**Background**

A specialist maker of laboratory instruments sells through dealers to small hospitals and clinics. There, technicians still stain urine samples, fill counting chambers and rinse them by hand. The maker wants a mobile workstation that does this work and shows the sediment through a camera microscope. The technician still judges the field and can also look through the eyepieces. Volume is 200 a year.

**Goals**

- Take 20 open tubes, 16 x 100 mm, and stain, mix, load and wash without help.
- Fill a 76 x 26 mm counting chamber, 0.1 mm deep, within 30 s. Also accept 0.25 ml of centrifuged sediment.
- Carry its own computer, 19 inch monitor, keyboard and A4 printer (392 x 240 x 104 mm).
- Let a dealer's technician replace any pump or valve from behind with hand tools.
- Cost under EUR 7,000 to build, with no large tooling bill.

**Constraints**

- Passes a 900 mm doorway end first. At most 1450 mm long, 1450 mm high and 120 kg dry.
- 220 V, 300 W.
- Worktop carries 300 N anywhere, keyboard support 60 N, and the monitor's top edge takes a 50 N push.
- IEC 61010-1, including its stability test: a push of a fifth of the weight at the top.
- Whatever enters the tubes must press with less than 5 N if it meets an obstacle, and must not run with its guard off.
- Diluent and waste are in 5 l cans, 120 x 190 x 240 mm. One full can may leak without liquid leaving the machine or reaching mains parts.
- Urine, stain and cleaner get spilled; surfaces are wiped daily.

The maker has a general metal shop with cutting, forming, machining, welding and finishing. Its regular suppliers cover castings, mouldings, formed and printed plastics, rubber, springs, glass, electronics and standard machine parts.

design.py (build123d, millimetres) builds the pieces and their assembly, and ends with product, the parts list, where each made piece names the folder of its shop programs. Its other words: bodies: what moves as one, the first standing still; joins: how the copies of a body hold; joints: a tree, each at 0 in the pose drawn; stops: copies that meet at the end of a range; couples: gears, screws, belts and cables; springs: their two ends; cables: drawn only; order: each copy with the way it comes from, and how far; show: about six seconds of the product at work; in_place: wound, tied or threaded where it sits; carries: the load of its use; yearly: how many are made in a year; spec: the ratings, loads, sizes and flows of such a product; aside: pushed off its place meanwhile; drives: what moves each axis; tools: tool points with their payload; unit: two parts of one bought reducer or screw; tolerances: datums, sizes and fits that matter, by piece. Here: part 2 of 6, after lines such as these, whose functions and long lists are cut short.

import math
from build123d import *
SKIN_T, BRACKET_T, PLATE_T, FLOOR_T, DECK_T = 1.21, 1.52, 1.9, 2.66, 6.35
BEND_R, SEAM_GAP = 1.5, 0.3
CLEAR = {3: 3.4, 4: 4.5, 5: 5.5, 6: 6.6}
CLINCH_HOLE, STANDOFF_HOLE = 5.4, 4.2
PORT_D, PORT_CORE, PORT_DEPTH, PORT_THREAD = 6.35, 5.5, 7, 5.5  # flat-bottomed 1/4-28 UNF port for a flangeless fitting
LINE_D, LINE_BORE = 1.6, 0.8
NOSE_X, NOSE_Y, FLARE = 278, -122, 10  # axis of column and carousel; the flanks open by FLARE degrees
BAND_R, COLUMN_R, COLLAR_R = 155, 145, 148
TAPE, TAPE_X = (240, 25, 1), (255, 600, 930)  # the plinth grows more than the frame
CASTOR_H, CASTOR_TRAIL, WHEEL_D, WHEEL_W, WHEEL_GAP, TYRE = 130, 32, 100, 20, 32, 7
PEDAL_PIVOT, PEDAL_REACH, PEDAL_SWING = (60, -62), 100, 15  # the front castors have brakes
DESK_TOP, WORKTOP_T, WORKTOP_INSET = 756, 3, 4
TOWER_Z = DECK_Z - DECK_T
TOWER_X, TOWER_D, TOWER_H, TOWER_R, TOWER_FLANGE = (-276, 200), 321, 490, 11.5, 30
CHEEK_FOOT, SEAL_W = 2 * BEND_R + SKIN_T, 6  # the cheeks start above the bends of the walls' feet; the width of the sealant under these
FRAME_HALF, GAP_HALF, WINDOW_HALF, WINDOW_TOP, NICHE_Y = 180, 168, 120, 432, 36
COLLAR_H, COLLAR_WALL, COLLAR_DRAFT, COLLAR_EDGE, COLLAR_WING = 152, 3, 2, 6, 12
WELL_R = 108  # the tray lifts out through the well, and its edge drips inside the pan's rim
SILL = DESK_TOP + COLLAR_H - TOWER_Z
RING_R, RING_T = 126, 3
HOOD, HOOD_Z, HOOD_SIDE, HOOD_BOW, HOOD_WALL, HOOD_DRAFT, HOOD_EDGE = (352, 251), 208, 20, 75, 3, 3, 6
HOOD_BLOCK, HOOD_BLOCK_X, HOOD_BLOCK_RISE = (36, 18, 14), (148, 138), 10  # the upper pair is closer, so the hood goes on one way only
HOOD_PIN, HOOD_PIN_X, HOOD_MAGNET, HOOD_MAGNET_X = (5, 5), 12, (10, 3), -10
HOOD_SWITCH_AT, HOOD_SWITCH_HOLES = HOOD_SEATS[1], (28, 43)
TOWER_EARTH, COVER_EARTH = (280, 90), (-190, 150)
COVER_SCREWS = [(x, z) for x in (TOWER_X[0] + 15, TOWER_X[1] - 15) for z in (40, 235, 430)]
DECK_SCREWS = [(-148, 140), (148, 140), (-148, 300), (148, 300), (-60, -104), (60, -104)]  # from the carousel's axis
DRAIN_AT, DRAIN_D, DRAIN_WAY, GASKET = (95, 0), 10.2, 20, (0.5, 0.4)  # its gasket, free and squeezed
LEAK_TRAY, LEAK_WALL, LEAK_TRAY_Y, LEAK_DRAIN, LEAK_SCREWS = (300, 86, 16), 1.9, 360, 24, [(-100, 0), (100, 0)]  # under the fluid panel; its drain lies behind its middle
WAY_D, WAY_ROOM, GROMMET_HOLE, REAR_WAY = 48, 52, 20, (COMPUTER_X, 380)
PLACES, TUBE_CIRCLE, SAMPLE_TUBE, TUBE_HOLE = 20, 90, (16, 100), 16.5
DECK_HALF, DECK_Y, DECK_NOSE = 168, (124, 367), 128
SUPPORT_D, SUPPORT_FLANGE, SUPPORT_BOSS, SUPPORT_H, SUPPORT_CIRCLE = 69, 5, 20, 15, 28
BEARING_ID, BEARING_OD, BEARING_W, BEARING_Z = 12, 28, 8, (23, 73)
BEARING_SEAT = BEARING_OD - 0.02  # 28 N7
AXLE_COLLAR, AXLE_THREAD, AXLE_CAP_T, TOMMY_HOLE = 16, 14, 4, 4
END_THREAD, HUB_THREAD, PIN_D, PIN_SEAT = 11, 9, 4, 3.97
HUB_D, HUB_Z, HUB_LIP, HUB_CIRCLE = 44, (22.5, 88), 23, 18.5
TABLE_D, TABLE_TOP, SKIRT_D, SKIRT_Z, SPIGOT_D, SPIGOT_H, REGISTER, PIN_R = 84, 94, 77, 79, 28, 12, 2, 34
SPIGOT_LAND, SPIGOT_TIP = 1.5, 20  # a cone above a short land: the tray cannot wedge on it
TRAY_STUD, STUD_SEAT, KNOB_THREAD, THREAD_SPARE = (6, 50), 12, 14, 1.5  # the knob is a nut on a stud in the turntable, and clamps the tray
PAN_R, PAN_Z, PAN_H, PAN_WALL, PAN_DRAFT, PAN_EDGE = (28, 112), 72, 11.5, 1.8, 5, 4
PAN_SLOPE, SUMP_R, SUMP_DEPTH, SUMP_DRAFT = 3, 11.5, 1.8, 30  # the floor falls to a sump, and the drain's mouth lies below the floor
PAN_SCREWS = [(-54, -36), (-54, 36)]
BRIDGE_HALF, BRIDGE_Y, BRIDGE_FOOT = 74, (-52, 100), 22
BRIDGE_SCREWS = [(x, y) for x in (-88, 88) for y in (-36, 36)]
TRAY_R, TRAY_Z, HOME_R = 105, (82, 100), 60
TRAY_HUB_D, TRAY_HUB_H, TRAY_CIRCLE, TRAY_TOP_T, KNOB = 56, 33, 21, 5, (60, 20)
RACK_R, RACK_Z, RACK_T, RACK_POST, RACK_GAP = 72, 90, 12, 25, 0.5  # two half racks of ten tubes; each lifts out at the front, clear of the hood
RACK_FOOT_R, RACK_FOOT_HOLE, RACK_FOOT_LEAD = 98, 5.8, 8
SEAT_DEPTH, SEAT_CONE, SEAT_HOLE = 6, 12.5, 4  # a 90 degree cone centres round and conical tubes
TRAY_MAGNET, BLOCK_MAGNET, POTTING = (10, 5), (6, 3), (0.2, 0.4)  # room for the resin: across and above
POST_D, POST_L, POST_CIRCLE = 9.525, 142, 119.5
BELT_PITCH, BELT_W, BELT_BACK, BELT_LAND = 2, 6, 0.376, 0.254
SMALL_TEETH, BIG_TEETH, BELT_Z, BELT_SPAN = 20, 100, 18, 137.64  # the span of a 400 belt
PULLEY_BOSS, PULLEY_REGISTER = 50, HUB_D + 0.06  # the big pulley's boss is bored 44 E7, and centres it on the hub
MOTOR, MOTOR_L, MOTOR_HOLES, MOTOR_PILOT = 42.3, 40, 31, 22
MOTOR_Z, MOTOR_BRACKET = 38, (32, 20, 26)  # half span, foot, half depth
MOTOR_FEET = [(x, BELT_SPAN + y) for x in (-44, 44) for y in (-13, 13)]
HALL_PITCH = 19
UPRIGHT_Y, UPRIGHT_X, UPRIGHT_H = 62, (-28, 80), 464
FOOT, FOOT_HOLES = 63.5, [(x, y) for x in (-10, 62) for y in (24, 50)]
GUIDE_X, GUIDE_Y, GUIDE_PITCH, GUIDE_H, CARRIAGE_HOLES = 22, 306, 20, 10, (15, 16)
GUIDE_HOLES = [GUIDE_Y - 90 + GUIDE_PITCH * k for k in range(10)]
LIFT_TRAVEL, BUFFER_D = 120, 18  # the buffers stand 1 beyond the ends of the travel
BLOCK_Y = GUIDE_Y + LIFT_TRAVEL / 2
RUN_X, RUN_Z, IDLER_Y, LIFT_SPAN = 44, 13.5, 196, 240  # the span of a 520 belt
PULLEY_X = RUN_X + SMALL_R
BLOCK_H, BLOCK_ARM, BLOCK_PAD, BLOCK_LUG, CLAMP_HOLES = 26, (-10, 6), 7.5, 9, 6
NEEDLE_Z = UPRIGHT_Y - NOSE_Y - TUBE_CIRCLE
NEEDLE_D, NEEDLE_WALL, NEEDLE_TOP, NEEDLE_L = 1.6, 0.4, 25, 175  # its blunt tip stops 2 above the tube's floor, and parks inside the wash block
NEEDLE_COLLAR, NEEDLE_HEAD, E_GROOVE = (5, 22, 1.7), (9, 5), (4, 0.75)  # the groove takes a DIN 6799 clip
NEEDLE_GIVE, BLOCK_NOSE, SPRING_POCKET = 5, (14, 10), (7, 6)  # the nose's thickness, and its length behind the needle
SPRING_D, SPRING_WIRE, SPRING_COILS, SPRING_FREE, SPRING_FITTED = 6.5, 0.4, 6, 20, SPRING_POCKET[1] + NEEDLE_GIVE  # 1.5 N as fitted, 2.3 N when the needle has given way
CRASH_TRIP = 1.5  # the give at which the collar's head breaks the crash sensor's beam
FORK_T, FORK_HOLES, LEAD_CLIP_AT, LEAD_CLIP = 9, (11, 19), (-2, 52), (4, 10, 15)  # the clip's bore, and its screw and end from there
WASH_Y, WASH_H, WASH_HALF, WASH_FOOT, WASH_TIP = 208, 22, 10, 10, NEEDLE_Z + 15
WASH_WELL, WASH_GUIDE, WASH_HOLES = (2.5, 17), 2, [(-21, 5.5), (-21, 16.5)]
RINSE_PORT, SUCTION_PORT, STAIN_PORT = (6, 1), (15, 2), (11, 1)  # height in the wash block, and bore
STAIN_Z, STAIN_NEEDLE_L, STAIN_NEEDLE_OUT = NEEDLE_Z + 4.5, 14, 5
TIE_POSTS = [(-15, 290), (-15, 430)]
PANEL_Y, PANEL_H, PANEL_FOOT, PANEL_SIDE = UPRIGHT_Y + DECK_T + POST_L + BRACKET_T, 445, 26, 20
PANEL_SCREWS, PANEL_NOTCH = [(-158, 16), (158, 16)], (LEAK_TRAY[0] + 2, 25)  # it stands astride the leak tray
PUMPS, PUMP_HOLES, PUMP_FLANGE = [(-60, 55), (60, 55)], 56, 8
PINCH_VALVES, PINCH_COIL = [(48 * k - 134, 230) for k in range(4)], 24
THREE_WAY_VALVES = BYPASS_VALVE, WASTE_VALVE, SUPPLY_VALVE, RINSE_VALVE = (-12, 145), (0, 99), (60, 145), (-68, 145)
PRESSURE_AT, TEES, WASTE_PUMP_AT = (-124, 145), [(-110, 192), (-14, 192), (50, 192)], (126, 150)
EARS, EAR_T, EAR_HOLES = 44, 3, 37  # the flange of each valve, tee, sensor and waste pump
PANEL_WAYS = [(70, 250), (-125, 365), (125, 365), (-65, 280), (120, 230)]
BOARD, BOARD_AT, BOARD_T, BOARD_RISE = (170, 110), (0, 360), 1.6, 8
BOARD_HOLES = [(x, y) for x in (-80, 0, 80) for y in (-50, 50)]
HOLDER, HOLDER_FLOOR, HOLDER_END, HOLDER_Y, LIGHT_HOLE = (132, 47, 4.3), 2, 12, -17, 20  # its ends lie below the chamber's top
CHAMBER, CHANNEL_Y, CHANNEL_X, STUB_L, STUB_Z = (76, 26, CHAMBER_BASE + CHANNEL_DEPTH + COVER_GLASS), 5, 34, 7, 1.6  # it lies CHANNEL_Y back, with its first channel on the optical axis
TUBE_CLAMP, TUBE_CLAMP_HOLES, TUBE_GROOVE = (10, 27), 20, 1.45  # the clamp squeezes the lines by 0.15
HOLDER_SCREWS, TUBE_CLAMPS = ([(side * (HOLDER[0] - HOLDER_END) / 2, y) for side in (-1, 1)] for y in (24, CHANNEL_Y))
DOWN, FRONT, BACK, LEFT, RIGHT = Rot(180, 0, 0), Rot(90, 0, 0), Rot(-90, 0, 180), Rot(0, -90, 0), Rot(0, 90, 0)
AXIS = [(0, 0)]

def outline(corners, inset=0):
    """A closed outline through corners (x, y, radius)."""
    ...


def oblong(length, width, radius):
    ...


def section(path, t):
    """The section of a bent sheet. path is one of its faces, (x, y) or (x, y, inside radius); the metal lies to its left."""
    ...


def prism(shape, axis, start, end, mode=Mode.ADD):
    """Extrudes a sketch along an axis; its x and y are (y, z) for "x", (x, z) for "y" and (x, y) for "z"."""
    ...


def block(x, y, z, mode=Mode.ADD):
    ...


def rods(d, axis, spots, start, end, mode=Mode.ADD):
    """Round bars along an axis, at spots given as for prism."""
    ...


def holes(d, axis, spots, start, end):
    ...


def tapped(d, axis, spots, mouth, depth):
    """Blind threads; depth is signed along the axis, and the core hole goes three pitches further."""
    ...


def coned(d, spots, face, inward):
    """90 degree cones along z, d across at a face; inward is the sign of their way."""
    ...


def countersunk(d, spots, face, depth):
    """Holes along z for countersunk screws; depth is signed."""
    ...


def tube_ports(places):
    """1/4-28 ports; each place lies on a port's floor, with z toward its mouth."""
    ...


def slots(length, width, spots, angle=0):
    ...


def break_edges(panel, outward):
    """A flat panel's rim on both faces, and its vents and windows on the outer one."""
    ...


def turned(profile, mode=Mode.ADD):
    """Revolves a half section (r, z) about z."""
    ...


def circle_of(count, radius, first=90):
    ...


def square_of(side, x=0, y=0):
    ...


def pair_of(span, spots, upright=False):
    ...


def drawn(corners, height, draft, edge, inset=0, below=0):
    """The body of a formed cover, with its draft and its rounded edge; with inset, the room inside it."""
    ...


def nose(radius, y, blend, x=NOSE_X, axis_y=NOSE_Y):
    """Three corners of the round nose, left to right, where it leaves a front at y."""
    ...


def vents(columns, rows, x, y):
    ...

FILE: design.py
def make_niche():
    """Floor and back of the loading gap."""
    half = FRAME_HALF - SKIN_T
    with BuildPart() as niche:
        prism(section([(NICHE_Y, HOOD_Z + 4), (NICHE_Y, SILL), (SEAM_GAP, SILL)], SKIN_T), "x", -half, half)
    return niche.part


def make_tower_cover(dressed=True):
    left, right = TOWER_X
    with BuildPart() as cover:
        prism(outline([(left, 1, 2), (right, 1, 2), (right, TOWER_H, TOWER_R), (left, TOWER_H, TOWER_R)]), "y", 0, SKIN_T)
        for z in (60, 390):
            prism(vents(4, 4, (left + right) / 2, z), "y", 0, SKIN_T, Mode.SUBTRACT)
        if dressed:
            break_edges(cover, Axis.Y)
        holes(CLEAR[4] + 0.5, "y", COVER_SCREWS, 0, SKIN_T)
        holes(4, "y", [COVER_EARTH], 0, SKIN_T)
    return cover.part


def hood_body(inset=0, below=0):
    """The hood with z forward; with inset, the room inside it."""
    width, height = HOOD
    rise, lean = HOOD_BOW - HOOD_SIDE, math.radians(HOOD_DRAFT)
    radius = (width ** 2 / 4 + rise ** 2) / (2 * rise)
    with BuildPart() as body:
        extrude(Pos(0, 0, -below) * outline(oblong(width, height, 10), inset / math.cos(lean) - below * math.tan(lean)), amount=HOOD_BOW + 5 + below, taper=HOOD_DRAFT)
        rods(2 * (radius - inset), "y", [(0, HOOD_BOW - radius)], -height, height, Mode.INTERSECT)
        fillet(body.faces().sort_by(Axis.Z)[-1].edges(), HOOD_EDGE - inset)
    return body.part


NEEDLE_WAY = (8 - NOSE_Y - TUBE_CIRCLE, 20)  # length and width of a slot from the hood's rim: it comes off with the needle down


def make_hood():
    with BuildPart() as hood:
        add(hood_body())
        add(hood_body(HOOD_WALL), mode=Mode.SUBTRACT)
        split(bisect_by=Plane.XY.offset(SEAM_GAP))
        prism(outline(oblong(NEEDLE_WAY[1], 2 * NEEDLE_WAY[0], 5.6)), "y", -HOOD[1], 0, Mode.SUBTRACT)
    return hood.part


def make_hood_block():
    """Bonded to the hood's sloping wall. Its pin hangs in the hood frame, and a magnet draws it home."""
    length, height, depth = HOOD_BLOCK
    foot, slope = 0.1 - HOOD_BLOCK_RISE, depth * math.tan(math.radians(HOOD_DRAFT))
    with BuildPart() as boss:
        with BuildSketch(Plane.YZ):
            Polygon((foot, 0), (foot + height, 0), (foot + height, depth), (foot + slope, depth), align=None)
        extrude(amount=length / 2, both=True)
        holes(HOOD_MAGNET[0] + 0.2, "z", [(HOOD_MAGNET_X, 0)], 0, HOOD_MAGNET[1])
        rods(HOOD_PIN[0], "z", [(HOOD_PIN_X, 0)], -HOOD_PIN[1], 0)
        chamfer(boss.edges().sort_by(Axis.Z)[0], 1)
    return boss.part


def collar_plan():
    """About the carousel's axis. It is formed whole, and trimmed where it meets the tower."""
    wing, end = -NOSE_Y - COLLAR_WING, TOWER_X[1]
    return [(-end, wing, 13), *nose(COLLAR_R, wing, 20, 0, 0), (end, wing, 13), (end, wing + 50, 13), (-end, wing + 50, 13)]


POSTS = circle_of(3, POST_CIRCLE, 30)


def make_collar():
    with BuildPart() as collar:
        add(drawn(collar_plan(), COLLAR_H, COLLAR_DRAFT, COLLAR_EDGE))
        add(drawn(collar_plan(), COLLAR_H, COLLAR_DRAFT, COLLAR_EDGE, COLLAR_WALL), mode=Mode.SUBTRACT)
        split(bisect_by=Plane.XZ.offset(NOSE_Y + SEAM_GAP))
        split(bisect_by=Plane.XY.offset(SEAM_GAP))
        holes(2 * WELL_R, "z", [(0, 0)], COLLAR_H - 2 * COLLAR_WALL, COLLAR_H)
        holes(CLEAR[3], "z", POSTS, COLLAR_H - 2 * COLLAR_WALL, COLLAR_H)
    return collar.part


def make_clear_ring():
    with BuildPart() as ring:
        turned([(WELL_R, 0), (RING_R, 0), (RING_R, RING_T), (WELL_R, RING_T)])
        block((-RING_R, RING_R), (-NOSE_Y - SEAM_GAP, RING_R), (0, RING_T), Mode.SUBTRACT)
        holes(CLEAR[3], "z", POSTS, 0, RING_T)
    return ring.part


# Carousel, on the deck: origins on its axis

FOOT_Y = UPRIGHT_Y + DECK_T - NOSE_Y
SUPPORT_SCREWS, HUB_SCREWS, TRAY_SCREWS = circle_of(3, SUPPORT_CIRCLE, 30), circle_of(3, HUB_CIRCLE, 30), circle_of(3, TRAY_CIRCLE, 30)
DECK_TAPS = SUPPORT_SCREWS + BRIDGE_SCREWS + MOTOR_FEET + [(x, FOOT_Y + y) for x, y in FOOT_HOLES] + [(-x, PANEL_Y - NOSE_Y + z) for x, z in PANEL_SCREWS]
LEAK_TAPS = [(x, LEAK_TRAY_Y + y) for x, y in LEAK_SCREWS]
SAMPLE_PLACES = circle_of(PLACES, TUBE_CIRCLE)
TRAY_MAGNETS = SAMPLE_PLACES + [(0, HOME_R)]
TRAY_PROBES = [(0, TUBE_CIRCLE), (0, HOME_R)]


def make_deck():
    front, back = DECK_Y
    with BuildPart() as deck:
        prism(outline([(-DECK_HALF, front, 8), *nose(DECK_NOSE, front, 8, 0, 0), (DECK_HALF, front, 8), (DECK_HALF, back, 8), (-DECK_HALF, back, 8)]), "z", -DECK_T, 0)
        prism(Pos(-90, 250) * outline(oblong(70, 120, 12)), "z", -DECK_T, 0, Mode.SUBTRACT)
        holes(WAY_ROOM + 2, "z", [DRAIN_AT], -DECK_T, 0)
        holes(CLEAR[5] + 1.5, "z", DECK_SCREWS, -DECK_T, 0)
        holes(4, "z", DECK_TAPS, -DECK_T, 0)
        holes(3, "z", LEAK_TAPS, -DECK_T, 0)
        countersunk(3, POSTS, -DECK_T, DECK_T)
    return deck.part


def make_support():
    with BuildPart() as support:
        turned([(5, 0), (SUPPORT_D / 2, 0), (SUPPORT_D / 2, SUPPORT_FLANGE - 0.5), (SUPPORT_D / 2 - 0.5, SUPPORT_FLANGE), (SUPPORT_BOSS / 2, SUPPORT_FLANGE), (SUPPORT_BOSS / 2, SUPPORT_H - 0.5), (SUPPORT_BOSS / 2 - 0.5, SUPPORT_H), (5, SUPPORT_H)])
        holes(CLEAR[4], "z", SUPPORT_SCREWS, 0, SUPPORT_FLANGE)
    return support.part


AXLE_SEAT, AXLE_END, AXLE_FIT, AXLE_RELIEF = BEARING_Z[0] - SUPPORT_H, BEARING_Z[1] + BEARING_W - 0.5 - SUPPORT_H, BEARING_ID - 0.01, (7.6, 3)


def make_axle():
    """Its collar seats on z = 0; M10 below, M5 in the top, and a hole for a tommy bar."""
    r, c, (relief_d, relief_l) = AXLE_FIT / 2, AXLE_COLLAR / 2, AXLE_RELIEF
    with BuildPart() as axle:
        turned([(0, -AXLE_THREAD), (4, -AXLE_THREAD), (5, 1 - AXLE_THREAD), (5, -relief_l), (relief_d / 2, -relief_l), (relief_d / 2, 0), (c, 0), (c, AXLE_SEAT), (r, AXLE_SEAT), (r, AXLE_END - 0.5), (r - 0.5, AXLE_END), (0, AXLE_END)])
        tapped(5, "z", [(0, 0)], AXLE_END, -END_THREAD)
        holes(TOMMY_HOLE, "x", [(0, AXLE_SEAT / 2)], -c, c)
    return axle.part


def make_axle_cap():
    with BuildPart() as cap:
        rods(AXLE_COLLAR, "z", [(0, 0)], 0, AXLE_CAP_T)
        countersunk(5, [(0, 0)], AXLE_CAP_T, -AXLE_CAP_T)
    return cap.part


SPACER_L = BEARING_Z[1] - BEARING_Z[0] - BEARING_W
INNER_SPACER, OUTER_SPACER = (12.2, AXLE_COLLAR, SPACER_L), (23, BEARING_OD - 0.2, SPACER_L - 0.1)


def sleeve(bore, outside, length):
    with BuildPart() as tube:
        turned([(bore / 2, 0), (outside / 2 - 0.3, 0), (outside / 2, 0.3), (outside / 2, length - 0.3), (outside / 2 - 0.3, length), (bore / 2, length)])
    return tube.part


def make_inner_spacer():
    return sleeve(*INNER_SPACER)


def make_outer_spacer():
    return sleeve(*OUTER_SPACER)


HUB_L, HUB_BORE_L = HUB_Z[1] - HUB_Z[0], BEARING_Z[1] + BEARING_W - HUB_Z[0]


def make_bearing_hub():
    """Both 6001 bearings go into one bore from below; the big pulley closes it."""
    r, b = HUB_D / 2, BEARING_SEAT / 2
    with BuildPart() as hub:
        turned([(b + 0.5, 0), (r - 0.5, 0), (r, 0.5), (r, HUB_L - 0.5), (r - 0.5, HUB_L), (HUB_LIP / 2, HUB_L), (HUB_LIP / 2, HUB_BORE_L), (b, HUB_BORE_L), (b, 0.5)])
        tapped(3, "z", HUB_SCREWS, 0, HUB_THREAD)
        tapped(3, "z", HUB_SCREWS, HUB_L, -HUB_THREAD)
    return hub.part


TABLE_T, SKIRT_H, REGISTER_D = TABLE_TOP - HUB_Z[1], HUB_Z[1] - SKIRT_Z, HUB_D + 0.1


def make_turntable():
    """It seats on the hub at z = 0; the skirt keeps spills off the bearings."""
    r, s = TABLE_D / 2, SPIGOT_D / 2
    with BuildPart() as table:
        turned([(0, 0), (REGISTER_D / 2, 0), (REGISTER_D / 2, -REGISTER), (SKIRT_D / 2, -REGISTER), (SKIRT_D / 2, -SKIRT_H), (r, -SKIRT_H), (r, TABLE_T - 1), (r - 1, TABLE_T), (s, TABLE_T), (s, TABLE_T + SPIGOT_LAND), (SPIGOT_TIP / 2, TABLE_T + SPIGOT_H), (0, TABLE_T + SPIGOT_H)])
        tapped(TRAY_STUD[0], "z", AXIS, TABLE_T + SPIGOT_H, -STUD_SEAT)
        countersunk(3, HUB_SCREWS, TABLE_T, -TABLE_T)
        holes(PIN_SEAT, "z", [(0, PIN_R)], -REGISTER, TABLE_T)
    return table.part


PAN_SEAT = Pos(0, 0, PAN_Z) * Rot(0, PAN_SLOPE, 0)


def make_bridge():
    """Its sloping top carries the drip pan and the tray's two Hall probes over the belt."""
    leg, foot, slope = BRIDGE_HALF - PLATE_T, BRIDGE_HALF + BRIDGE_FOOT, math.radians(PAN_SLOPE)
    under, fall = PAN_Z - PLATE_T / math.cos(slope), leg * math.tan(slope)
    with BuildPart() as bridge:
        prism(section([(-foot, 0), (-leg, 0, 2), (-leg, under + fall, 2), (leg, under - fall, 2), (leg, 0, 2), (foot, 0)], PLATE_T), "y", *BRIDGE_Y)
        with Locations(PAN_SEAT):
            holes(HUB_D + 6, "z", AXIS, -PLATE_T, 0)
            holes(STANDOFF_HOLE, "z", pair_of(HALL_PITCH, TRAY_PROBES) + PAN_SCREWS, -PLATE_T, 0)
        holes(DRAIN_WAY, "z", [DRAIN_AT], 0, PLATE_T)
        holes(CLEAR[4] + 0.5, "z", BRIDGE_SCREWS, 0, PLATE_T)
    return bridge.part


def sump(place, top, inset):
    """The sump of a pan that lies bottom up, with its floor at the height top."""
    lean = math.radians(SUMP_DRAFT)
    mouth = SUMP_R + inset * (math.tan(lean) - 1 / math.cos(lean))
    with Locations((*place, top + SUMP_DEPTH / 2)):
        Cone(mouth, mouth - SUMP_DEPTH * math.tan(lean), SUMP_DEPTH)


def pan_body(inset=0, below=0):
    """The drip pan's ring, bottom up; with inset, the trough inside it."""
    (inner, outer), slope = PAN_R, math.tan(math.radians(PAN_DRAFT))
    side, top = inset / math.cos(math.radians(PAN_DRAFT)), PAN_H - inset
    with BuildPart() as body:
        turned([(inner + side - below * slope, -below), (outer - side + below * slope, -below), (outer - side - top * slope, top), (inner + side + top * slope, top)])
        fillet(body.edges().filter_by(GeomType.CIRCLE).group_by(Axis.Z)[-1], PAN_EDGE - inset)
        sump(DRAIN_AT, top, inset)
    return body.part


def make_drip_pan():
    with BuildPart() as pan:
        add(pan_body())
        add(pan_body(PAN_WALL), mode=Mode.SUBTRACT)
        holes(DRAIN_D, "z", [DRAIN_AT], 0, PAN_H + SUMP_DEPTH)
        holes(CLEAR[3], "z", PAN_SCREWS, 0, PAN_H)
    return pan.part


def make_motor_bracket():
    """The slots in its feet tension the belt."""
    w, foot, depth = MOTOR_BRACKET
    t = BRACKET_T
    with BuildPart() as bracket:
        prism(section([(-w - foot, 0), (t - w, 0), (t - w, MOTOR_Z - t), (w - t, MOTOR_Z - t), (w - t, 0), (w + foot, 0)], t), "y", -depth, depth)
        holes(MOTOR_PILOT + 0.3, "z", [(0, 0)], MOTOR_Z - t, MOTOR_Z)
        holes(CLEAR[3], "z", square_of(MOTOR_HOLES), MOTOR_Z - t, MOTOR_Z)
        prism(slots(10, CLEAR[4], [(x, y - BELT_SPAN) for x, y in MOTOR_FEET], 90), "z", 0, t, Mode.SUBTRACT)
    return bracket.part


def make_post():
    with BuildPart() as post:
        rods(POST_D, "z", [(0, 0)], 0, POST_L)
        chamfer(post.edges().filter_by(GeomType.CIRCLE), 0.3)
        tapped(3, "z", [(0, 0)], 0, END_THREAD)
        tapped(3, "z", [(0, 0)], POST_L, -END_THREAD)
    return post.part


TRAY_H, TRAY_RECESS, TRAY_BORE, PIN_HOLE = TRAY_Z[1] - TRAY_Z[0], (TABLE_D + 3, TABLE_TOP - TRAY_Z[0]), SPIGOT_D + 0.2, 4.2
TRAY_POCKET, BLOCK_POCKET = ((d + POTTING[0], h + POTTING[1]) for d, h in (TRAY_MAGNET, BLOCK_MAGNET))
TRAY_LEDGE, PIN_HOLES, PIN_LEAD = RACK_Z - TRAY_Z[0], circle_of(PLACES, PIN_R), 10
HALF_PLACE = 180 / PLACES
RACK_PLACES, RACK_TURNS = circle_of(PLACES, TUBE_CIRCLE, HALF_PLACE)[:PLACES // 2], (HALF_PLACE, HALF_PLACE + 180)


def rack_feet(turn=0):
    """Between the tubes, near the rack's ends and in its middle."""
    return circle_of(PLACES, RACK_FOOT_R, turn)[1:PLACES // 2:4]


RACK_FEET, TRAY_FOOT_HOLES = rack_feet(), [foot for turn in RACK_TURNS for foot in rack_feet(turn)]


def make_tray_base():
    """The racks stand on its ledge. A magnet lies under each place with the poles in turn, and one more marks home, so the drive pin may take any of its coned holes."""
    with BuildPart() as base:
        rods(2 * TRAY_R, "z", AXIS, 0, TRAY_LEDGE)
        rods(2 * (RACK_R - RACK_GAP), "z", AXIS, TRAY_LEDGE, TRAY_H)
        holes(TRAY_RECESS[0], "z", AXIS, 0, TRAY_RECESS[1])
        holes(TRAY_BORE, "z", AXIS, 0, TRAY_H)
        holes(PIN_HOLE, "z", PIN_HOLES, 0, TRAY_H)
        coned(PIN_LEAD, PIN_HOLES, TRAY_RECESS[1], 1)
        holes(RACK_FOOT_HOLE, "z", TRAY_FOOT_HOLES, 0, TRAY_LEDGE)
        coned(RACK_FOOT_LEAD, TRAY_FOOT_HOLES, TRAY_LEDGE, -1)
        holes(TRAY_POCKET[0], "z", TRAY_MAGNETS, 0, TRAY_POCKET[1])
        countersunk(3, TRAY_SCREWS, TRAY_RECESS[1], TRAY_H)
    return base.part


TRAY_HUB_BORE, STUD_HOLE, STUD_LEAD, KNOB_WAIST = (SPIGOT_D + 2, 8), 8, (25, 118), 30


def make_tray_hub():
    """A cone under its hole finds the stud."""
    r, (bore, deep), (lead, angle) = TRAY_HUB_D / 2, TRAY_HUB_BORE, STUD_LEAD
    throat = deep + (lead - STUD_HOLE) / 2 / math.tan(math.radians(angle / 2))
    with BuildPart() as hub:
        turned([(bore / 2, 0), (r, 0), (r, TRAY_HUB_H), (STUD_HOLE / 2, TRAY_HUB_H), (STUD_HOLE / 2, throat), (lead / 2, deep), (bore / 2, deep)])
        tapped(3, "z", TRAY_SCREWS, 0, END_THREAD)
    return hub.part


def rack_plate(thickness):
    """Half a ring, with holes for the three posts."""
    with BuildSketch() as half:
        Circle(TRAY_R)
        Circle(RACK_R, mode=Mode.SUBTRACT)
        split(bisect_by=Plane.ZX.offset(RACK_GAP))
        fillet(half.vertices(), 2)
    prism(half.sketch, "z", 0, thickness)
    holes(CLEAR[3], "z", RACK_FEET, 0, thickness)


def make_rack_base():
    """Ten seats for 16 x 100 tubes. The heads of the posts' screws are its feet, and locate it on the tray."""
    floor = RACK_T - SEAT_DEPTH
    with BuildPart() as base:
        rack_plate(RACK_T)
        holes(TUBE_HOLE, "z", RACK_PLACES, floor, RACK_T)
        holes(SEAT_HOLE, "z", RACK_PLACES, 0, floor)
        coned(SEAT_CONE, RACK_PLACES, floor, -1)
    return base.part


def make_tray_top():
    with BuildPart() as top:
        rack_plate(TRAY_TOP_T)
        holes(TUBE_HOLE, "z", RACK_PLACES, 0, TRAY_TOP_T)
    return top.part


def make_tray_knob():
    r, h = KNOB[0] / 2, KNOB[1]
    with BuildPart() as knob:
        turned([(0, 0), (KNOB_WAIST / 2, 0), (KNOB_WAIST / 2, h - 12), (r - 4, h - 12), (r, h - 8), (r, h - 2), (r - 2, h), (0, h)])
        tapped(TRAY_STUD[0], "z", AXIS, 0, KNOB_THREAD)
    return knob.part


# Needle lift

LIFT_MOTOR_Y = IDLER_Y + LIFT_SPAN
LIFT_PROBES = [(0, BLOCK_Y), (0, BLOCK_Y - LIFT_TRAVEL)]
UPRIGHT_TAPS = [(GUIDE_X, y) for y in GUIDE_HOLES] + pair_of(HALL_PITCH, LIFT_PROBES, True) + [(x, WASH_Y + y) for x, y in WASH_HOLES]
UPRIGHT_HOLES = square_of(MOTOR_HOLES, PULLEY_X, LIFT_MOTOR_Y) + TIE_POSTS


def make_upright():
    left, right = UPRIGHT_X
    with BuildPart() as plate:
        prism(outline([(left, 0, 1), (right, 0, 1), (right, UPRIGHT_H, 6), (left, UPRIGHT_H, 6)]), "z", -DECK_T, 0)
        holes(MOTOR_PILOT + 0.3, "z", [(PULLEY_X, LIFT_MOTOR_Y)], -DECK_T, 0)
        prism(slots(12, CLEAR[5], [(PULLEY_X, IDLER_Y)], 90), "z", -DECK_T, 0, Mode.SUBTRACT)  # tensions the belt
        holes(3, "z", UPRIGHT_TAPS, -DECK_T, 0)
        holes(4, "z", FOOT_HOLES, -DECK_T, 0)
        holes(CLEAR[3], "z", UPRIGHT_HOLES, -DECK_T, 0)
    return plate.part


def make_upright_foot():
    with BuildPart() as angle:
        block(UPRIGHT_X, (0, FOOT), (0, DECK_T))
        block(UPRIGHT_X, (0, DECK_T), (0, FOOT))
        holes(CLEAR[4], "z", FOOT_HOLES, 0, DECK_T)
        holes(CLEAR[4], "y", FOOT_HOLES, 0, DECK_T)
    return angle.part


BLOCK_FACE, BLOCK_TIP = RUN_X - BELT_BACK, NEEDLE_Z + 8
BLOCK_HOLES = [(GUIDE_X + u * CARRIAGE_HOLES[0] / 2, v * CARRIAGE_HOLES[1] / 2) for u in (-1, 1) for v in (-1, 1)]
CLAMP_TAPS = [(0, RUN_Z - CLAMP_HOLES), (0, RUN_Z + CLAMP_HOLES)]
FORK_TAPS, LEAD_CLIP_TAP = [(0, NEEDLE_Z - back) for back in FORK_HOLES], (LEAD_CLIP_AT[0], LEAD_CLIP_AT[1] - LEAD_CLIP[1])

NOSE_UNDER = BLOCK_H / 2 - BLOCK_NOSE[0]


def block_plan():
    """The needle block in (x, z): the pad on the carriage, the lug for the belt and the arm."""
    (left, right), back, pad, lug, face = BLOCK_ARM, GUIDE_H, GUIDE_H + BLOCK_PAD, BLOCK_FACE - BLOCK_LUG, BLOCK_FACE
    return [(left, back, 1), (lug, back, 2.5), (lug, RUN_Z - 10, 1), (face, RUN_Z - 10, 1), (face, RUN_Z + 10, 1), (lug, RUN_Z + 10, 1), (lug, pad, 2.5), (right, pad, 3.3), (right, BLOCK_TIP, 1), (left, BLOCK_TIP, 1)]


def make_needle_block():
    half = BLOCK_H / 2
    with BuildPart() as arm:
        prism(outline(block_plan()), "y", -half, half)
        block(BLOCK_ARM, (-half, NOSE_UNDER), (NEEDLE_Z - BLOCK_NOSE[1], BLOCK_TIP), Mode.SUBTRACT)
        holes(NEEDLE_COLLAR[0] + 0.1, "y", [(0, NEEDLE_Z)], NOSE_UNDER, half)
        holes(SPRING_POCKET[0], "y", [(0, NEEDLE_Z)], NOSE_UNDER, NOSE_UNDER + SPRING_POCKET[1])
        tapped(3, "y", FORK_TAPS, half, -HUB_THREAD)
        tapped(4, "y", [LEAD_CLIP_TAP], half, -END_THREAD)
        holes(CLEAR[3], "z", BLOCK_HOLES, GUIDE_H, GUIDE_H + BLOCK_PAD)
        holes(BLOCK_POCKET[0], "z", [(0, 0)], GUIDE_H, GUIDE_H + BLOCK_POCKET[1])
        holes(3, "x", CLAMP_TAPS, BLOCK_FACE - BLOCK_LUG - 2.5, BLOCK_FACE)
    return arm.part


IDLER_SHAFT = dict(shoulder=8.9, journal=4.98, groove=(18.2, 18.95), end=20.5, thread=14)


def make_idler_shaft():
    """Its shoulder seats on the upright; M5 behind, and a groove for a DIN 6799 clip in front."""
    s, r, (g0, g1), end, m = IDLER_SHAFT["shoulder"], IDLER_SHAFT["journal"] / 2, IDLER_SHAFT["groove"], IDLER_SHAFT["end"], IDLER_SHAFT["thread"]
    with BuildPart() as shaft:
        turned([(0, -m), (2, -m), (2.5, 0.5 - m), (2.5, 0), (POST_D / 2, 0), (POST_D / 2, s - 1), (POST_D / 2 - 1, s), (r, s), (r, g0), (2, g0), (2, g1), (r, g1), (r, end - 0.3), (r - 0.3, end), (0, end)])
    return shaft.part


def needle(length):
    """A capillary that hangs from z = 0. The sample tubes are open, so its end is square and blunt."""
    with BuildPart() as tube:
        rods(NEEDLE_D, "z", AXIS, -length, 0)
        holes(NEEDLE_D - 2 * NEEDLE_WALL, "z", AXIS, -length, 0)
    return tube.part


def make_sample_needle():
    return needle(NEEDLE_L)


def make_stain_needle():
    return needle(STAIN_NEEDLE_L)


COLLAR_GROOVE = BLOCK_NOSE[0] + NEEDLE_GIVE


def make_needle_collar():
    """Its head seats on the needle block at z = 0 and sets the needle's depth; the spring bears on a clip in its groove."""
    (d, length, bore), (head_d, head_h), (groove_d, groove_w) = NEEDLE_COLLAR, NEEDLE_HEAD, E_GROOVE
    near, far = -COLLAR_GROOVE, -COLLAR_GROOVE - groove_w
    with BuildPart() as collar:
        turned([(bore / 2, -length), (d / 2 - 0.3, -length), (d / 2, 0.3 - length), (d / 2, far), (groove_d / 2, far), (groove_d / 2, near), (d / 2, near), (d / 2, 0),
                (head_d / 2, 0), (head_d / 2, head_h - 0.3), (head_d / 2 - 0.3, head_h), (bore / 2, head_h)])
    return collar.part


def make_needle_spring():
    with BuildPart() as spring:
        rods(SPRING_D, "z", AXIS, 0, SPRING_FITTED)
        holes(SPRING_D - 2 * SPRING_WIRE, "z", AXIS, 0, SPRING_FITTED)
    return spring.part


WASH_PORTS = {
    "rinse": Pos(PORT_DEPTH - WASH_HALF, RINSE_PORT[0], NEEDLE_Z) * LEFT,
    "suction": Pos(PORT_DEPTH - WASH_HALF, SUCTION_PORT[0], NEEDLE_Z) * LEFT,
    "stain": Pos(0, STAIN_PORT[0], WASH_TIP - PORT_DEPTH),
}
STAIN_BORE = (NEEDLE_COLLAR[2], STAIN_PORT[0] + 1)


def make_wash_block():
    """The sample needle runs through its well. Rinse enters low and is sucked off above, and the air that follows through the mouth keeps it from dripping.
    It also guides and shields the needle's tip, and carries the stain needle."""
    left, w = UPRIGHT_X[0], WASH_HALF
    with BuildPart() as wash:
        prism(outline([(left, 0, 1), (w, 0, 1), (w, WASH_TIP, 1), (-w, WASH_TIP, 1), (-w, WASH_FOOT, 6), (left, WASH_FOOT, 1)]), "y", 0, WASH_H)
        holes(WASH_WELL[0], "y", [(0, NEEDLE_Z)], 0, WASH_WELL[1])
        holes(WASH_GUIDE, "y", [(0, NEEDLE_Z)], 0, WASH_H)
        holes(STAIN_BORE[0], "y", [(0, STAIN_Z)], 0, STAIN_BORE[1])
        tube_ports(WASH_PORTS.values())
        for y, bore in (RINSE_PORT, SUCTION_PORT):
            holes(bore, "x", [(y, NEEDLE_Z)], -w, 0)
        holes(STAIN_PORT[1], "z", [(0, STAIN_PORT[0])], STAIN_Z, WASH_TIP)
        holes(CLEAR[3] + 0.4, "z", WASH_HOLES, 0, WASH_FOOT)
    return wash.part


# Fluid panel, control board and chamber holder

PUMP_SCREWS, PINCH_SCREWS = pair_of(PUMP_HOLES, PUMPS), pair_of(EAR_HOLES, PINCH_VALVES)
FLUID_SCREWS = pair_of(EAR_HOLES, [*THREE_WAY_VALVES, *TEES, PRESSURE_AT], True) + pair_of(EAR_HOLES, [WASTE_PUMP_AT])
PANEL_NUTS = PUMP_SCREWS + PINCH_SCREWS + FLUID_SCREWS  # clinched into its front, so each part is unscrewed and lifted out at the rear opening
STANDOFFS = [(BOARD_AT[0] + x, BOARD_AT[1] + y) for x, y in BOARD_HOLES]


def make_fluid_panel():
    w, t, corner = DECK_HALF, BRACKET_T, BEND_R + BRACKET_T
    with BuildPart() as panel:
        prism(section([(-w, -PANEL_SIDE), (-w, 0), (w, 0), (w, -PANEL_SIDE)][::-1], t), "y", corner, PANEL_H)
        prism(section([(0, PANEL_FOOT), (0, -t), (PANEL_H, -t)], t), "x", corner - w, w - corner)
        prism(outline(oblong(PANEL_NOTCH[0], 2 * PANEL_NOTCH[1], 5)), "z", -t, PANEL_FOOT, Mode.SUBTRACT)
        for x, y in PUMPS:
            prism(Pos(x, y) * outline(oblong(MOTOR + 1.7, MOTOR + 1.7, 3)), "z", -t, 0, Mode.SUBTRACT)
        holes(PINCH_COIL + 1, "z", PINCH_VALVES, -t, 0)
        holes(GROMMET_HOLE, "z", PANEL_WAYS, -t, 0)
        holes(CLEAR[3] + 0.6, "z", [(-x, y) for x, y in TIE_POSTS], -t, 0)
        holes(STANDOFF_HOLE, "z", STANDOFFS + PANEL_NUTS, -t, 0)
        holes(CLEAR[4] + 0.5, "y", PANEL_SCREWS, 0, t)
    return panel.part


LEAK_SUMP = (0, -LEAK_DRAIN)


def leak_tray_body(inset=0, below=0):
    """Bottom up; with inset, the room inside it."""
    length, width, height = LEAK_TRAY
    with BuildPart() as body:
        add(drawn(oblong(length, width, 12), height, PAN_DRAFT, PAN_EDGE, inset, below))
        sump(LEAK_SUMP, height - inset, inset)
    return body.part


def make_leak_tray():
    """It lies under every pump, valve and joint of the fluid panel, and under the panel's lower edge. It holds 0.3 l, and drains to the waste can."""
    with BuildPart() as tray:
        add(leak_tray_body())
        add(leak_tray_body(LEAK_WALL), mode=Mode.SUBTRACT)
        holes(DRAIN_D, "z", [LEAK_SUMP], 0, LEAK_TRAY[2] + SUMP_DEPTH)
        holes(CLEAR[3], "z", LEAK_SCREWS, 0, LEAK_TRAY[2])
    return tray.part


def make_control_board():
    with BuildPart() as board:
        prism(outline(oblong(*BOARD, 3)), "z", 0, BOARD_T)
        holes(3.2, "z", BOARD_HOLES, 0, BOARD_T)
    return board.part


CHANNELS, TUBE_CLAMP_SCREWS = (0, 2 * CHANNEL_Y), pair_of(TUBE_CLAMP_HOLES, TUBE_CLAMPS, True)


def make_chamber_holder():
    """The lines are clamped in the grooves of its end blocks; the bed suits a 76 x 26 slide (ISO 8037)."""
    length, width, height = HOLDER
    bed = length / 2 - HOLDER_END
    with BuildPart() as holder:
        prism(Pos(0, HOLDER_Y + width / 2) * outline(oblong(length, width, 2)), "z", 0, height)
        block((-bed, bed), (HOLDER_Y, HOLDER_Y + width), (HOLDER_FLOOR, height), Mode.SUBTRACT)
        holes(LIGHT_HOLE, "z", [(0, CHANNEL_Y)], 0, height)
        holes(3, "z", HOLDER_SCREWS + TUBE_CLAMP_SCREWS, 0, height)
        for y in CHANNELS:
            block((-length / 2, length / 2), (y - LINE_D / 2, y + LINE_D / 2), (height - TUBE_GROOVE, height), Mode.SUBTRACT)
    return holder.part


def make_tube_clamp():
    with BuildPart() as bar:
        prism(outline(oblong(*TUBE_CLAMP, 2)), "z", 0, SKIN_T)
        holes(CLEAR[3], "z", pair_of(TUBE_CLAMP_HOLES, AXIS, True), 0, SKIN_T)
    return bar.part


# Bought: standard parts

KEY = {3: 2, 4: 2.5, 5: 3, 6: 4}


def hexagon(flats, z0, z1, mode=Mode.ADD):
    with BuildSketch(Plane.XY.offset(z0)) as shape:
        RegularPolygon(flats / 2, 6, major_radius=False)
    extrude(shape.sketch, amount=z1 - z0, mode=mode)


def screw(d, length, head, key, socket):
    """A shank to -z under a head (r, z), with a hexagon socket between two heights."""
    with BuildPart() as part:
        turned([(0, -length), (0.38 * d, -length), (d / 2, 0.12 * d - length), *head, (0, head[-1][1])])
        hexagon(key, *socket, Mode.SUBTRACT)
    return part.part


def make_cap_screw(d, length):
    r = {3: 2.75, 4: 3.5}[d]
    return screw(d, length, [(d / 2, 0), (r, 0), (r, 0.9 * d), (0.9 * r, d)], KEY[d + 1], (0.45 * d, d))


def make_button_screw(d, length):
    r = 0.95 * d if d < 6 else 5.25
    return screw(d, length, [(d / 2, 0), (r, 0), (r, 0.08 * d), (0.9 * r, 0.22 * d), (0.55 * r, 0.55 * d)], KEY[d], (0.2 * d, 0.55 * d))


def make_countersunk_screw(d, length):
    return screw(d, length, [(d / 2, -0.62 * d), (1.12 * d, 0)], KEY[d], (-0.4 * d, 0))


def make_tray_stud():
    d, length = TRAY_STUD
    with BuildPart() as stud:
        rods(d, "z", AXIS, -length, 0)
        chamfer(stud.edges().filter_by(GeomType.CIRCLE), 0.6)
    return stud.part


def make_slide_screw():
    """Its head is low enough for the slide's next rail to pass."""
    return screw(4, 5, [(2, 0), (4, 0), (4, 1), (3.5, 1.5)], KEY[4], (-0.5, 1.5))


def make_tapping_screw():
    with BuildPart() as part:
        turned([(0, -9.5), (0.35, -9.5), (1.75, -6.7), (1.75, 0), (3.3, 0), (3.3, 1.7), (2.25, 2.9), (0, 2.9)])
        block((-1.8, 1.8), (-0.4, 0.4), (1.3, 2.9), Mode.SUBTRACT)
        block((-0.4, 0.4), (-1.8, 1.8), (1.3, 2.9), Mode.SUBTRACT)
    return part.part


def ring(bore, outside, z0, z1):
    with BuildPart() as part:
        rods(outside, "z", AXIS, z0, z1)
        if bore:
            holes(bore, "z", AXIS, z0, z1)
    return part.part


def make_clinch_nut(d=4):
    shank, body, height = {3: (STANDOFF_HOLE, 6.3, 1.5), 4: (CLINCH_HOLE, 7.9, 2)}[d]
    with BuildPart() as nut:
        turned([(d / 2, -0.9), (shank / 2, -0.9), (shank / 2, 0), (body / 2, 0), (body / 2, height), (d / 2, height)])
    return nut.part


def make_drive_pin():
    with BuildPart() as pin:
        rods(PIN_D, "z", AXIS, 0, 14)
        chamfer(pin.edges().filter_by(GeomType.CIRCLE), 0.4)
    return pin.part


def make_rack_post():
    with BuildPart() as post:
        hexagon(5.5, 0, RACK_POST)
        for z in (0, RACK_POST - 8):
            holes(3, "z", AXIS, z, z + 8)
    return post.part


def make_nut(d, flats, height, insert=0):
    with BuildPart() as nut:
        hexagon(flats, 0, height)
        if insert:
            rods(0.92 * flats, "z", AXIS, height, height + insert)
        holes(d, "z", AXIS, 0, height + insert)
    return nut.part


def make_e_clip():
    with BuildPart() as clip:
        add(ring(4, 9, 0, 0.7))
        block((-1.6, 1.6), (0, 5), (0, 0.7), Mode.SUBTRACT)
    return clip.part


def make_foam_tape():
    with BuildPart() as tape:
        Box(*TAPE, align=(Align.CENTER, Align.CENTER, Align.MIN))
    return tape.part


def make_foot_sealant():
    """A bead on the worktop, about the nose's x. It closes the slits under the collar, the left cheek and the tower's walls."""
    (left, right), slit = TOWER_X, TOWER_Z - DESK_TOP
    with BuildPart() as bead:
        prism(Pos(0, NOSE_Y) * outline(collar_plan()), "z", 0, SEAM_GAP)
        prism(Pos(0, NOSE_Y) * outline(collar_plan(), COLLAR_WALL), "z", 0, SEAM_GAP, Mode.SUBTRACT)
        split(bisect_by=Plane.XZ)
        for x in ((left, left + SEAL_W), (right - SEAL_W, right)):
            block(x, (0, TOWER_D), (0, slit))
        block((left, SEAL_W - right), (0, SKIN_T), (0, slit))
        block((left + TOWER_FLANGE, SEAL_W - right), (0, SKIN_T), (0, slit + CHEEK_FOOT))
    return bead.part


def make_sill_sealant():
    """It fills the seam between the collar's top and the niche's floor, over the carousel's motor."""
    with BuildPart() as bead:
        block((SKIN_T - FRAME_HALF, FRAME_HALF - SKIN_T), (-SEAM_GAP, SEAM_GAP), (SILL - COLLAR_WALL, SILL))
    return bead.part


def make_grommet(hole, panel):
    bore, outside, flange = {8: (5, 12, 1.8), 20: (15, 25, 2), 25: (19, 31, 2), 50: (42, 58, 2.2)}[hole]
    r, lip = hole / 2, outside / 2
    with BuildPart() as part:
        turned([(bore / 2, -panel - flange), (lip, -panel - flange), (lip, -panel), (r, -panel), (r, 0), (lip, 0), (lip, flange), (bore / 2, flange)])
    return part.part


def make_bumper():
    with BuildPart() as foot:
        turned([(0, 0), (5, 0), (4.2, -3), (0, -3)])
    return foot.part


# Bought: castors

def make_castor_stem():
    with BuildPart() as stem:
        rods(12, "z", AXIS, 0, 24)  # M12
        hexagon(24, -6, 0)
        rods(14, "z", AXIS, -40, -6)
    return stem.part


def make_castor_body(brake=False):
    """It trails toward +x, between the two wheels."""
    axle, (x, z) = (CASTOR_TRAIL, WHEEL_D / 2 - CASTOR_H), PEDAL_PIVOT
    with BuildPart() as body:
        rods(WHEEL_D - 8, "y", [axle], 1 - WHEEL_GAP / 2, WHEEL_GAP / 2 - 1)
        rods(WHEEL_GAP - 3, "z", AXIS, axle[1], -22)
        holes(14.1, "z", AXIS, -40.1, 0)
        holes(10.1, "y", [axle], -WHEEL_GAP, WHEEL_GAP)
        if brake:
            with Locations(*[Pos(x, 0, z) * Rot(0, swing, 0) for swing in (0, PEDAL_SWING)]):
                block((0, 30), (-10.1, 10.1), (-3.02, 3.02), Mode.SUBTRACT)
            holes(9.2, "y", [PEDAL_PIVOT], -10.1, 10.1)
            holes(4.1, "y", [PEDAL_PIVOT], -WHEEL_GAP, WHEEL_GAP)
    return body.part


def make_castor_pedal():
    """About its pivot."""
    reach = PEDAL_REACH - PEDAL_PIVOT[0]
    with BuildPart() as pedal:
        rods(4, "y", AXIS, 1 - WHEEL_GAP / 2, WHEEL_GAP / 2 - 1)
        rods(9, "y", AXIS, -10, 10)
        block((0, reach - 10), (-10, 10), (-3, 3))
        prism(Pos(reach - 11, 0) * outline(oblong(22, WHEEL_GAP - 2, 6)), "z", -3, 3)
    return pedal.part


def make_castor_cap():
    with BuildPart() as cap:
        prism(Pos(12, 0) * outline(oblong(66, 44, 20)), "z", -22, -6.1)
        fillet(cap.faces().sort_by(Axis.Z)[-1].edges(), 5)
        holes(14.1, "z", AXIS, -22, 0)
    return cap.part


def make_castor_wheels():
    r, inner, outer = WHEEL_D / 2 - TYRE, WHEEL_GAP / 2, WHEEL_GAP / 2 + WHEEL_W
    half = [(5, inner), (r, inner), (r, outer), (r - 6, outer + 2), (0, outer + 3)]
    with BuildPart() as wheels:
        turned([(x, -z) for x, z in half[::-1]] + half)
    return wheels.part


def make_castor_tyre():
    with BuildPart() as tyre:
        add(ring(WHEEL_D - 2 * TYRE, WHEEL_D, WHEEL_GAP / 2, WHEEL_GAP / 2 + WHEEL_W))
        fillet(tyre.edges().filter_by(GeomType.CIRCLE).sort_by(SortBy.RADIUS)[-2:], 4)
    return tyre.part


# Bought: pulleys, belts and sensors

def motor_block(z0, z1):
    with BuildSketch() as shape:
        Rectangle(MOTOR, MOTOR)
        chamfer(shape.vertices(), 4.5)
    prism(shape.sketch, "z", z0, z1)


def pulley_rim(teeth, flange):
    """GT2 teeth between two flanges, about z = 0."""
    r = teeth * BELT_PITCH / (2 * math.pi) - BELT_LAND
    groove = ((-0.68, 0), (-0.28, 0.75), (0.28, 0.75), (0.68, 0))
    rim = Face(Wire.make_polygon([Vector(r - depth, u).rotate(Axis.Z, 360 * k / teeth) for k in range(teeth) for u, depth in groove]))
    prism(rim, "z", -3.5, 3.5)
    rods(flange, "z", AXIS, -4.5, -3.5)
    rods(flange, "z", AXIS, 3.5, 4.5)


def make_idler():
    with BuildPart() as pulley:
        pulley_rim(SMALL_TEETH, 18)
        holes(5.04, "z", AXIS, -4.5, 4.5)
    return pulley.part


def make_carousel_pulley():
    with BuildPart() as pulley:
        pulley_rim(BIG_TEETH, 68)
        rods(PULLEY_BOSS, "z", AXIS, 4.5, 4.5 + REGISTER)
        holes(PULLEY_REGISTER, "z", AXIS, 4.5, 4.5 + REGISTER)
        holes(HUB_LIP, "z", AXIS, -4.5, 4.5)
        holes(CLEAR[3], "z", HUB_SCREWS, -4.5, 4.5)
    return pulley.part


def belt(first, second, span):
    """An endless GT2 belt round a pulley at the origin and one at x = span."""
    r1, r2 = (n * BELT_PITCH / (2 * math.pi) for n in (first, second))
    a = math.asin((r1 - r2) / span)
    wrap, run = r1 * (math.pi / 2 + a), span * math.cos(a)
    teeth = round((wrap + run + r2 * (math.pi / 2 - a)) / BELT_PITCH)

    def point(s, h):
        """s along the upper half of the pitch line, h outside it."""
        if s < wrap:
            return -(r1 + h) * math.cos(s / r1), (r1 + h) * math.sin(s / r1)
        if s < wrap + run:
            return (r1 + h) * math.sin(a) + (s - wrap) * math.cos(a), (r1 + h) * math.cos(a) - (s - wrap) * math.sin(a)
        turn = math.pi / 2 - a - (s - wrap - run) / r2
        return span + (r2 + h) * math.cos(turn), (r2 + h) * math.sin(turn)

    upper = [point(k * BELT_PITCH + u, -BELT_LAND - depth) for k in range(teeth + 1) for u, depth in ((-0.6, -0.03), (-0.25, 0.68), (0.25, 0.68), (0.6, -0.03))][2:-2]
    (x1, y1), (x2, y2) = point(wrap, BELT_BACK), point(wrap + run, BELT_BACK)
    with BuildPart() as loop:
        with BuildLine() as back:
            Line((x1, y1), (x2, y2))
            ThreePointArc((x2, y2), (span + r2 + BELT_BACK, 0), (x2, -y2))
            Line((x2, -y2), (x1, -y1))
            ThreePointArc((x1, -y1), (-r1 - BELT_BACK, 0), (x1, y1))
        prism(Face(back.wire(), [Wire.make_polygon(upper + [(x, -y) for x, y in upper[::-1]])]), "z", -BELT_W / 2, BELT_W / 2)
    return loop.part


def make_carousel_belt():
    return belt(BIG_TEETH, SMALL_TEETH, BELT_SPAN)


def make_lift_belt():
    return belt(SMALL_TEETH, SMALL_TEETH, LIFT_SPAN)


CLAMP_T = BELT_BACK + BELT_LAND + 3


def make_belt_clamp():
    """A toothed plate; the block's face lies on x = 0."""
    land = BELT_BACK + BELT_LAND
    with BuildPart() as plate:
        block((0, CLAMP_T), (-11, 11), (-9.5, 9.5))
        block((0, land + 0.7), (-11, 11), (-3.2, 3.2), Mode.SUBTRACT)
        for k in range(-9, 10, BELT_PITCH):
            block((land, land + 0.7), (k - 0.3, k + 0.3), (-3.2, 3.2))
        holes(CLEAR[3], "x", [(0, -CLAMP_HOLES), (0, CLAMP_HOLES)], 0, CLAMP_T)
    return plate.part


def make_buffer():
    """A rubber ring on a steel sleeve, for the rail's last hole."""
    with BuildPart() as stop:
        turned([(1.6, 3), (2.9, 3), (2.9, 6.5), (BUFFER_D / 2, 6.5), (BUFFER_D / 2, 11), (1.6, 11)])
    return stop.part


def make_hall_sensor():
    with BuildPart() as sensor:
        prism(outline(oblong(25.5, 11, 1.5)), "z", 0, 3)
        holes(3.2, "z", pair_of(HALL_PITCH, AXIS), 0, 3)
    return sensor.part


def make_crash_sensor():
    """A fork about the needle's axis, whose beam passes over the collar's head. Only light means all is well: a crash, a dead lamp, a broken core and a pulled plug all stop the lift."""
    beam = NEEDLE_HEAD[1] + CRASH_TRIP
    with BuildPart() as fork:
        block((-8, 8), (-24, -1), (0, FORK_T))
        block((-5, 5), (-6, 0), (0, FORK_T), Mode.SUBTRACT)
        holes(1, "x", [(-3.2, beam)], -6, 6)
        holes(3.2, "z", [(0, -back) for back in FORK_HOLES], 0, FORK_T)
    return fork.part


def make_hood_switch():
    """Its plunger stands on the z axis, through the hood frame."""
    with BuildPart() as switch:
        block((-7, 50), (-8, 8), (-SKIN_T - 14, -SKIN_T))
        rods(4, "z", AXIS, -SKIN_T, 0)
        holes(3, "z", [(x, 0) for x in HOOD_SWITCH_HOLES], -SKIN_T - 8, -SKIN_T)
    return switch.part


# Bought: what the liquids pass through. The fluid panel's rear face lies on z = 0

PUMP_TRACK, PUMP_LEG, PORT_Z, PORT_X, BLOCK_T = 18.7, 26, 12, 4, 20
SOFT_TUBE, SOCKET_L, PINCH_HALF, SLEEVE_L, NUT_L, BARB_L = 2.4, 7, 10, 12, 14, 20
BLOCK_PORTS = {-1: Pos(-PORT_X, 0, PORT_Z) * LEFT, 1: Pos(PORT_X, 0, PORT_Z) * RIGHT, 0: Pos(0, -10, BLOCK_T - PORT_DEPTH)}  # a valve's common port is -1
WASTE_PUMP_BARBS = (7, 33, 16)


def make_pump_motor():
    with BuildPart() as motor:
        motor_block(-MOTOR_L, 0)
        holes(5.2, "z", AXIS, -10, 0)
    return motor.part


def make_pump_head():
    with BuildPart() as head:
        prism(outline(oblong(64, 48, 8)), "z", 0, PUMP_FLANGE)
        rods(48, "z", AXIS, PUMP_FLANGE, 21)
        holes(40, "z", AXIS, 4, 21)
        holes(5.2, "z", AXIS, 0, 4)
        holes(SOFT_TUBE + 0.1, "y", pair_of(2 * PUMP_TRACK, [(0, PORT_Z)]), 0, 30)
        holes(CLEAR[3], "z", pair_of(PUMP_HOLES, AXIS), 0, PUMP_FLANGE)
    return head.part


def make_pump_cover():
    with BuildPart() as cover:
        rods(48, "z", AXIS, 21, 23)
        rods(40, "z", AXIS, 19.5, 21)
    return cover.part


def make_pump_rotor():
    with BuildPart() as rotor:
        rods(5, "z", AXIS, -9.8, 19)
        rods(28, "z", AXIS, 5, 7)
        rods(28, "z", AXIS, 17, 19)
        rods(10, "z", circle_of(3, 12.4), 7, 17)
    return rotor.part


def sockets(spots, start, end):
    """Where a silicone tube along y is stretched over the end of a line."""
    rods(3, "y", spots, start, end)
    holes(LINE_D, "y", spots, start, end)


def make_pump_tube():
    """Silicone, 0.8 x 2.4."""
    with BuildPart() as tube:
        with BuildLine(Plane.XY.offset(PORT_Z)) as way:
            Line((-PUMP_TRACK, PUMP_LEG), (-PUMP_TRACK, 0))
            ThreePointArc((-PUMP_TRACK, 0), (0, -PUMP_TRACK), (PUMP_TRACK, 0))
            Line((PUMP_TRACK, 0), (PUMP_TRACK, PUMP_LEG))
        with BuildSketch(Plane((-PUMP_TRACK, PUMP_LEG, PORT_Z), z_dir=(0, 1, 0))):
            Circle(SOFT_TUBE / 2)
            Circle(LINE_BORE / 2, mode=Mode.SUBTRACT)
        sweep(path=way.wire())
        sockets(pair_of(2 * PUMP_TRACK, [(0, PORT_Z)]), PUMP_LEG, PUMP_LEG + SOCKET_L)
    return tube.part


def make_pinch_tube():
    with BuildPart() as tube:
        rods(SOFT_TUBE, "y", [(0, PORT_Z)], -PINCH_HALF, PINCH_HALF)
        holes(LINE_BORE, "y", [(0, PORT_Z)], -PINCH_HALF, PINCH_HALF)
        for side in (-1, 1):
            sockets([(0, PORT_Z)], side * PINCH_HALF, side * (PINCH_HALF + SOCKET_L))
    return tube.part


def ears(width, upright=False):
    """A flange on the panel, with a hole at each end."""
    prism(Rot(0, 0, 90 * upright) * outline(oblong(EARS, width, 3)), "z", 0, EAR_T)
    holes(CLEAR[3], "z", pair_of(EAR_HOLES, AXIS, upright), 0, EAR_T)


def make_waste_pump():
    x, y, z = WASTE_PUMP_BARBS
    with BuildPart() as pump:
        prism(outline(oblong(30, 46, 4)), "z", 0, 26)
        rods(24, "z", AXIS, 26, 56)
        rods(3, "y", [(-x, z), (x, z)], 0, y)
        holes(1.8, "y", [(-x, z), (x, z)], 20, y)
        ears(22)
    return pump.part


def make_tube_nut():
    """With its ferrule, which seals on the port's floor at z = 0."""
    with BuildPart() as nut:
        turned([(LINE_D / 2, 0), (2.5, 0), (2.5, 2), (PORT_D / 2, 2), (PORT_D / 2, 9), (4, 9), (4, NUT_L), (LINE_D / 2, NUT_L)])
    return nut.part


def make_hose_barb():
    with BuildPart() as barb:
        turned([(0.9, 0), (2.5, 0), (2.5, 2), (PORT_D / 2, 2), (PORT_D / 2, 9), (4, 9), (4, 12), (1.2, 12), (1.2, 16), (1.6, 16), (1.1, BARB_L), (0.9, BARB_L)])
    return barb.part


def make_pinch_valve():
    """Its coil goes through the panel."""
    with BuildPart() as valve:
        ears(28)
        rods(PINCH_COIL, "z", AXIS, -BRACKET_T - 42, 0)
        rods(16, "z", AXIS, EAR_T, 20)
        block((-9, 1.2), (-9, 9), (PORT_Z - 1.2, PORT_Z + 1.2), Mode.SUBTRACT)
    return valve.part


def wetted_block(branch):
    """A screwed-on block with a port to each side, and with branch a third one outward."""
    with BuildPart() as body:
        prism(outline(oblong(2 * (PORT_X + PORT_DEPTH), 30, 2)), "z", 0, BLOCK_T)
        tube_ports(list(BLOCK_PORTS.values())[:2 + branch])
        if branch:
            holes(1, "z", [(0, -10)], PORT_Z - 1, BLOCK_T)
            holes(LINE_BORE, "y", [(0, PORT_Z)], -10, 0)
        holes(1, "x", [(0, PORT_Z)], -PORT_X, PORT_X)
        ears(2 * (PORT_X + PORT_DEPTH), True)
    return body.part


def make_three_way_valve():
    with BuildPart() as valve:
        add(wetted_block(True))
        rods(19, "z", [(0, 5)], BLOCK_T, 48)
    return valve.part


def make_drain_fitting():
    """Its gasket lies under z = 0."""
    with BuildPart() as fitting:
        turned([(2, 1), (7, 1), (7, 0), (5, 0), (5, -10), (3, -10), (3, -20), (2, -20)])
    return fitting.part


def make_sample_tube():
    r, length = SAMPLE_TUBE[0] / 2, SAMPLE_TUBE[1]
    with BuildPart() as tube:
        for radius, mode in ((r, Mode.ADD), (r - 1, Mode.SUBTRACT)):
            with BuildSketch(Plane.XZ):
                with BuildLine():
                    RadiusArc((0, r - radius), (radius, r), -radius)
                    Polyline((radius, r), (radius, length), (0, length), (0, r - radius))
                make_face()
            revolve(axis=Axis.Z, mode=mode)
    return tube.part


CAN, CAN_NECK, CLEANER, STAIN, NECK_H = (120, 190, 240), 60, (90, 180), (60, 110), 20


def make_can():
    with BuildPart() as can:
        add(drawn(oblong(*CAN[:2], 22), CAN[2], 0, 18))
        rods(NECK_D, "z", [(0, CAN_NECK)], CAN[2] - 10, CAN[2] + NECK_H)
        prism(Pos(-25, CAN[2] + 5) * outline(oblong(100, 56, 16)), "x", -10, 10)
        prism(slots(76, 22, [(-25, CAN[2] + 12)]), "x", -10, 10, Mode.SUBTRACT)
        add(Pos(0, 0, 1.5) * drawn(oblong(*CAN[:2], 22), CAN[2] - 1.5, 0, 18, 1.5), mode=Mode.SUBTRACT)
        holes(NECK_BORE, "z", [(0, CAN_NECK)], CAN[2] - 12, CAN[2] + NECK_H)
    return can.part


def make_bottle(d, height):
    r, neck, bore = d / 2, NECK_D / 2, NECK_BORE / 2
    with BuildPart() as bottle:
        turned([(0, 0), (r - 3, 0), (r, 3), (r, height - 20), (neck, height), (neck, height + NECK_H), (bore, height + NECK_H), (bore, height - 1), (r - 1, height - 21), (r - 1, 3.5), (r - 3.5, 1), (0, 1)])
    return bottle.part


NECK_D, NECK_BORE, INSERT_T, CAP_SKIRT, CAP_MOUTH = 38, 34, 3, 15, 32
CAP_PORT, CAP_PLACES = Pos(0, 0, INSERT_T), dict(zip(("float", "vent", "drain", "leak", "suction"), circle_of(5, 11, 180)))
FLOAT_AT, CAP_BARBS = (*CAP_PLACES["float"], 9), {name: (*CAP_PLACES[name], 14) for name in ("drain", "leak", "suction")}
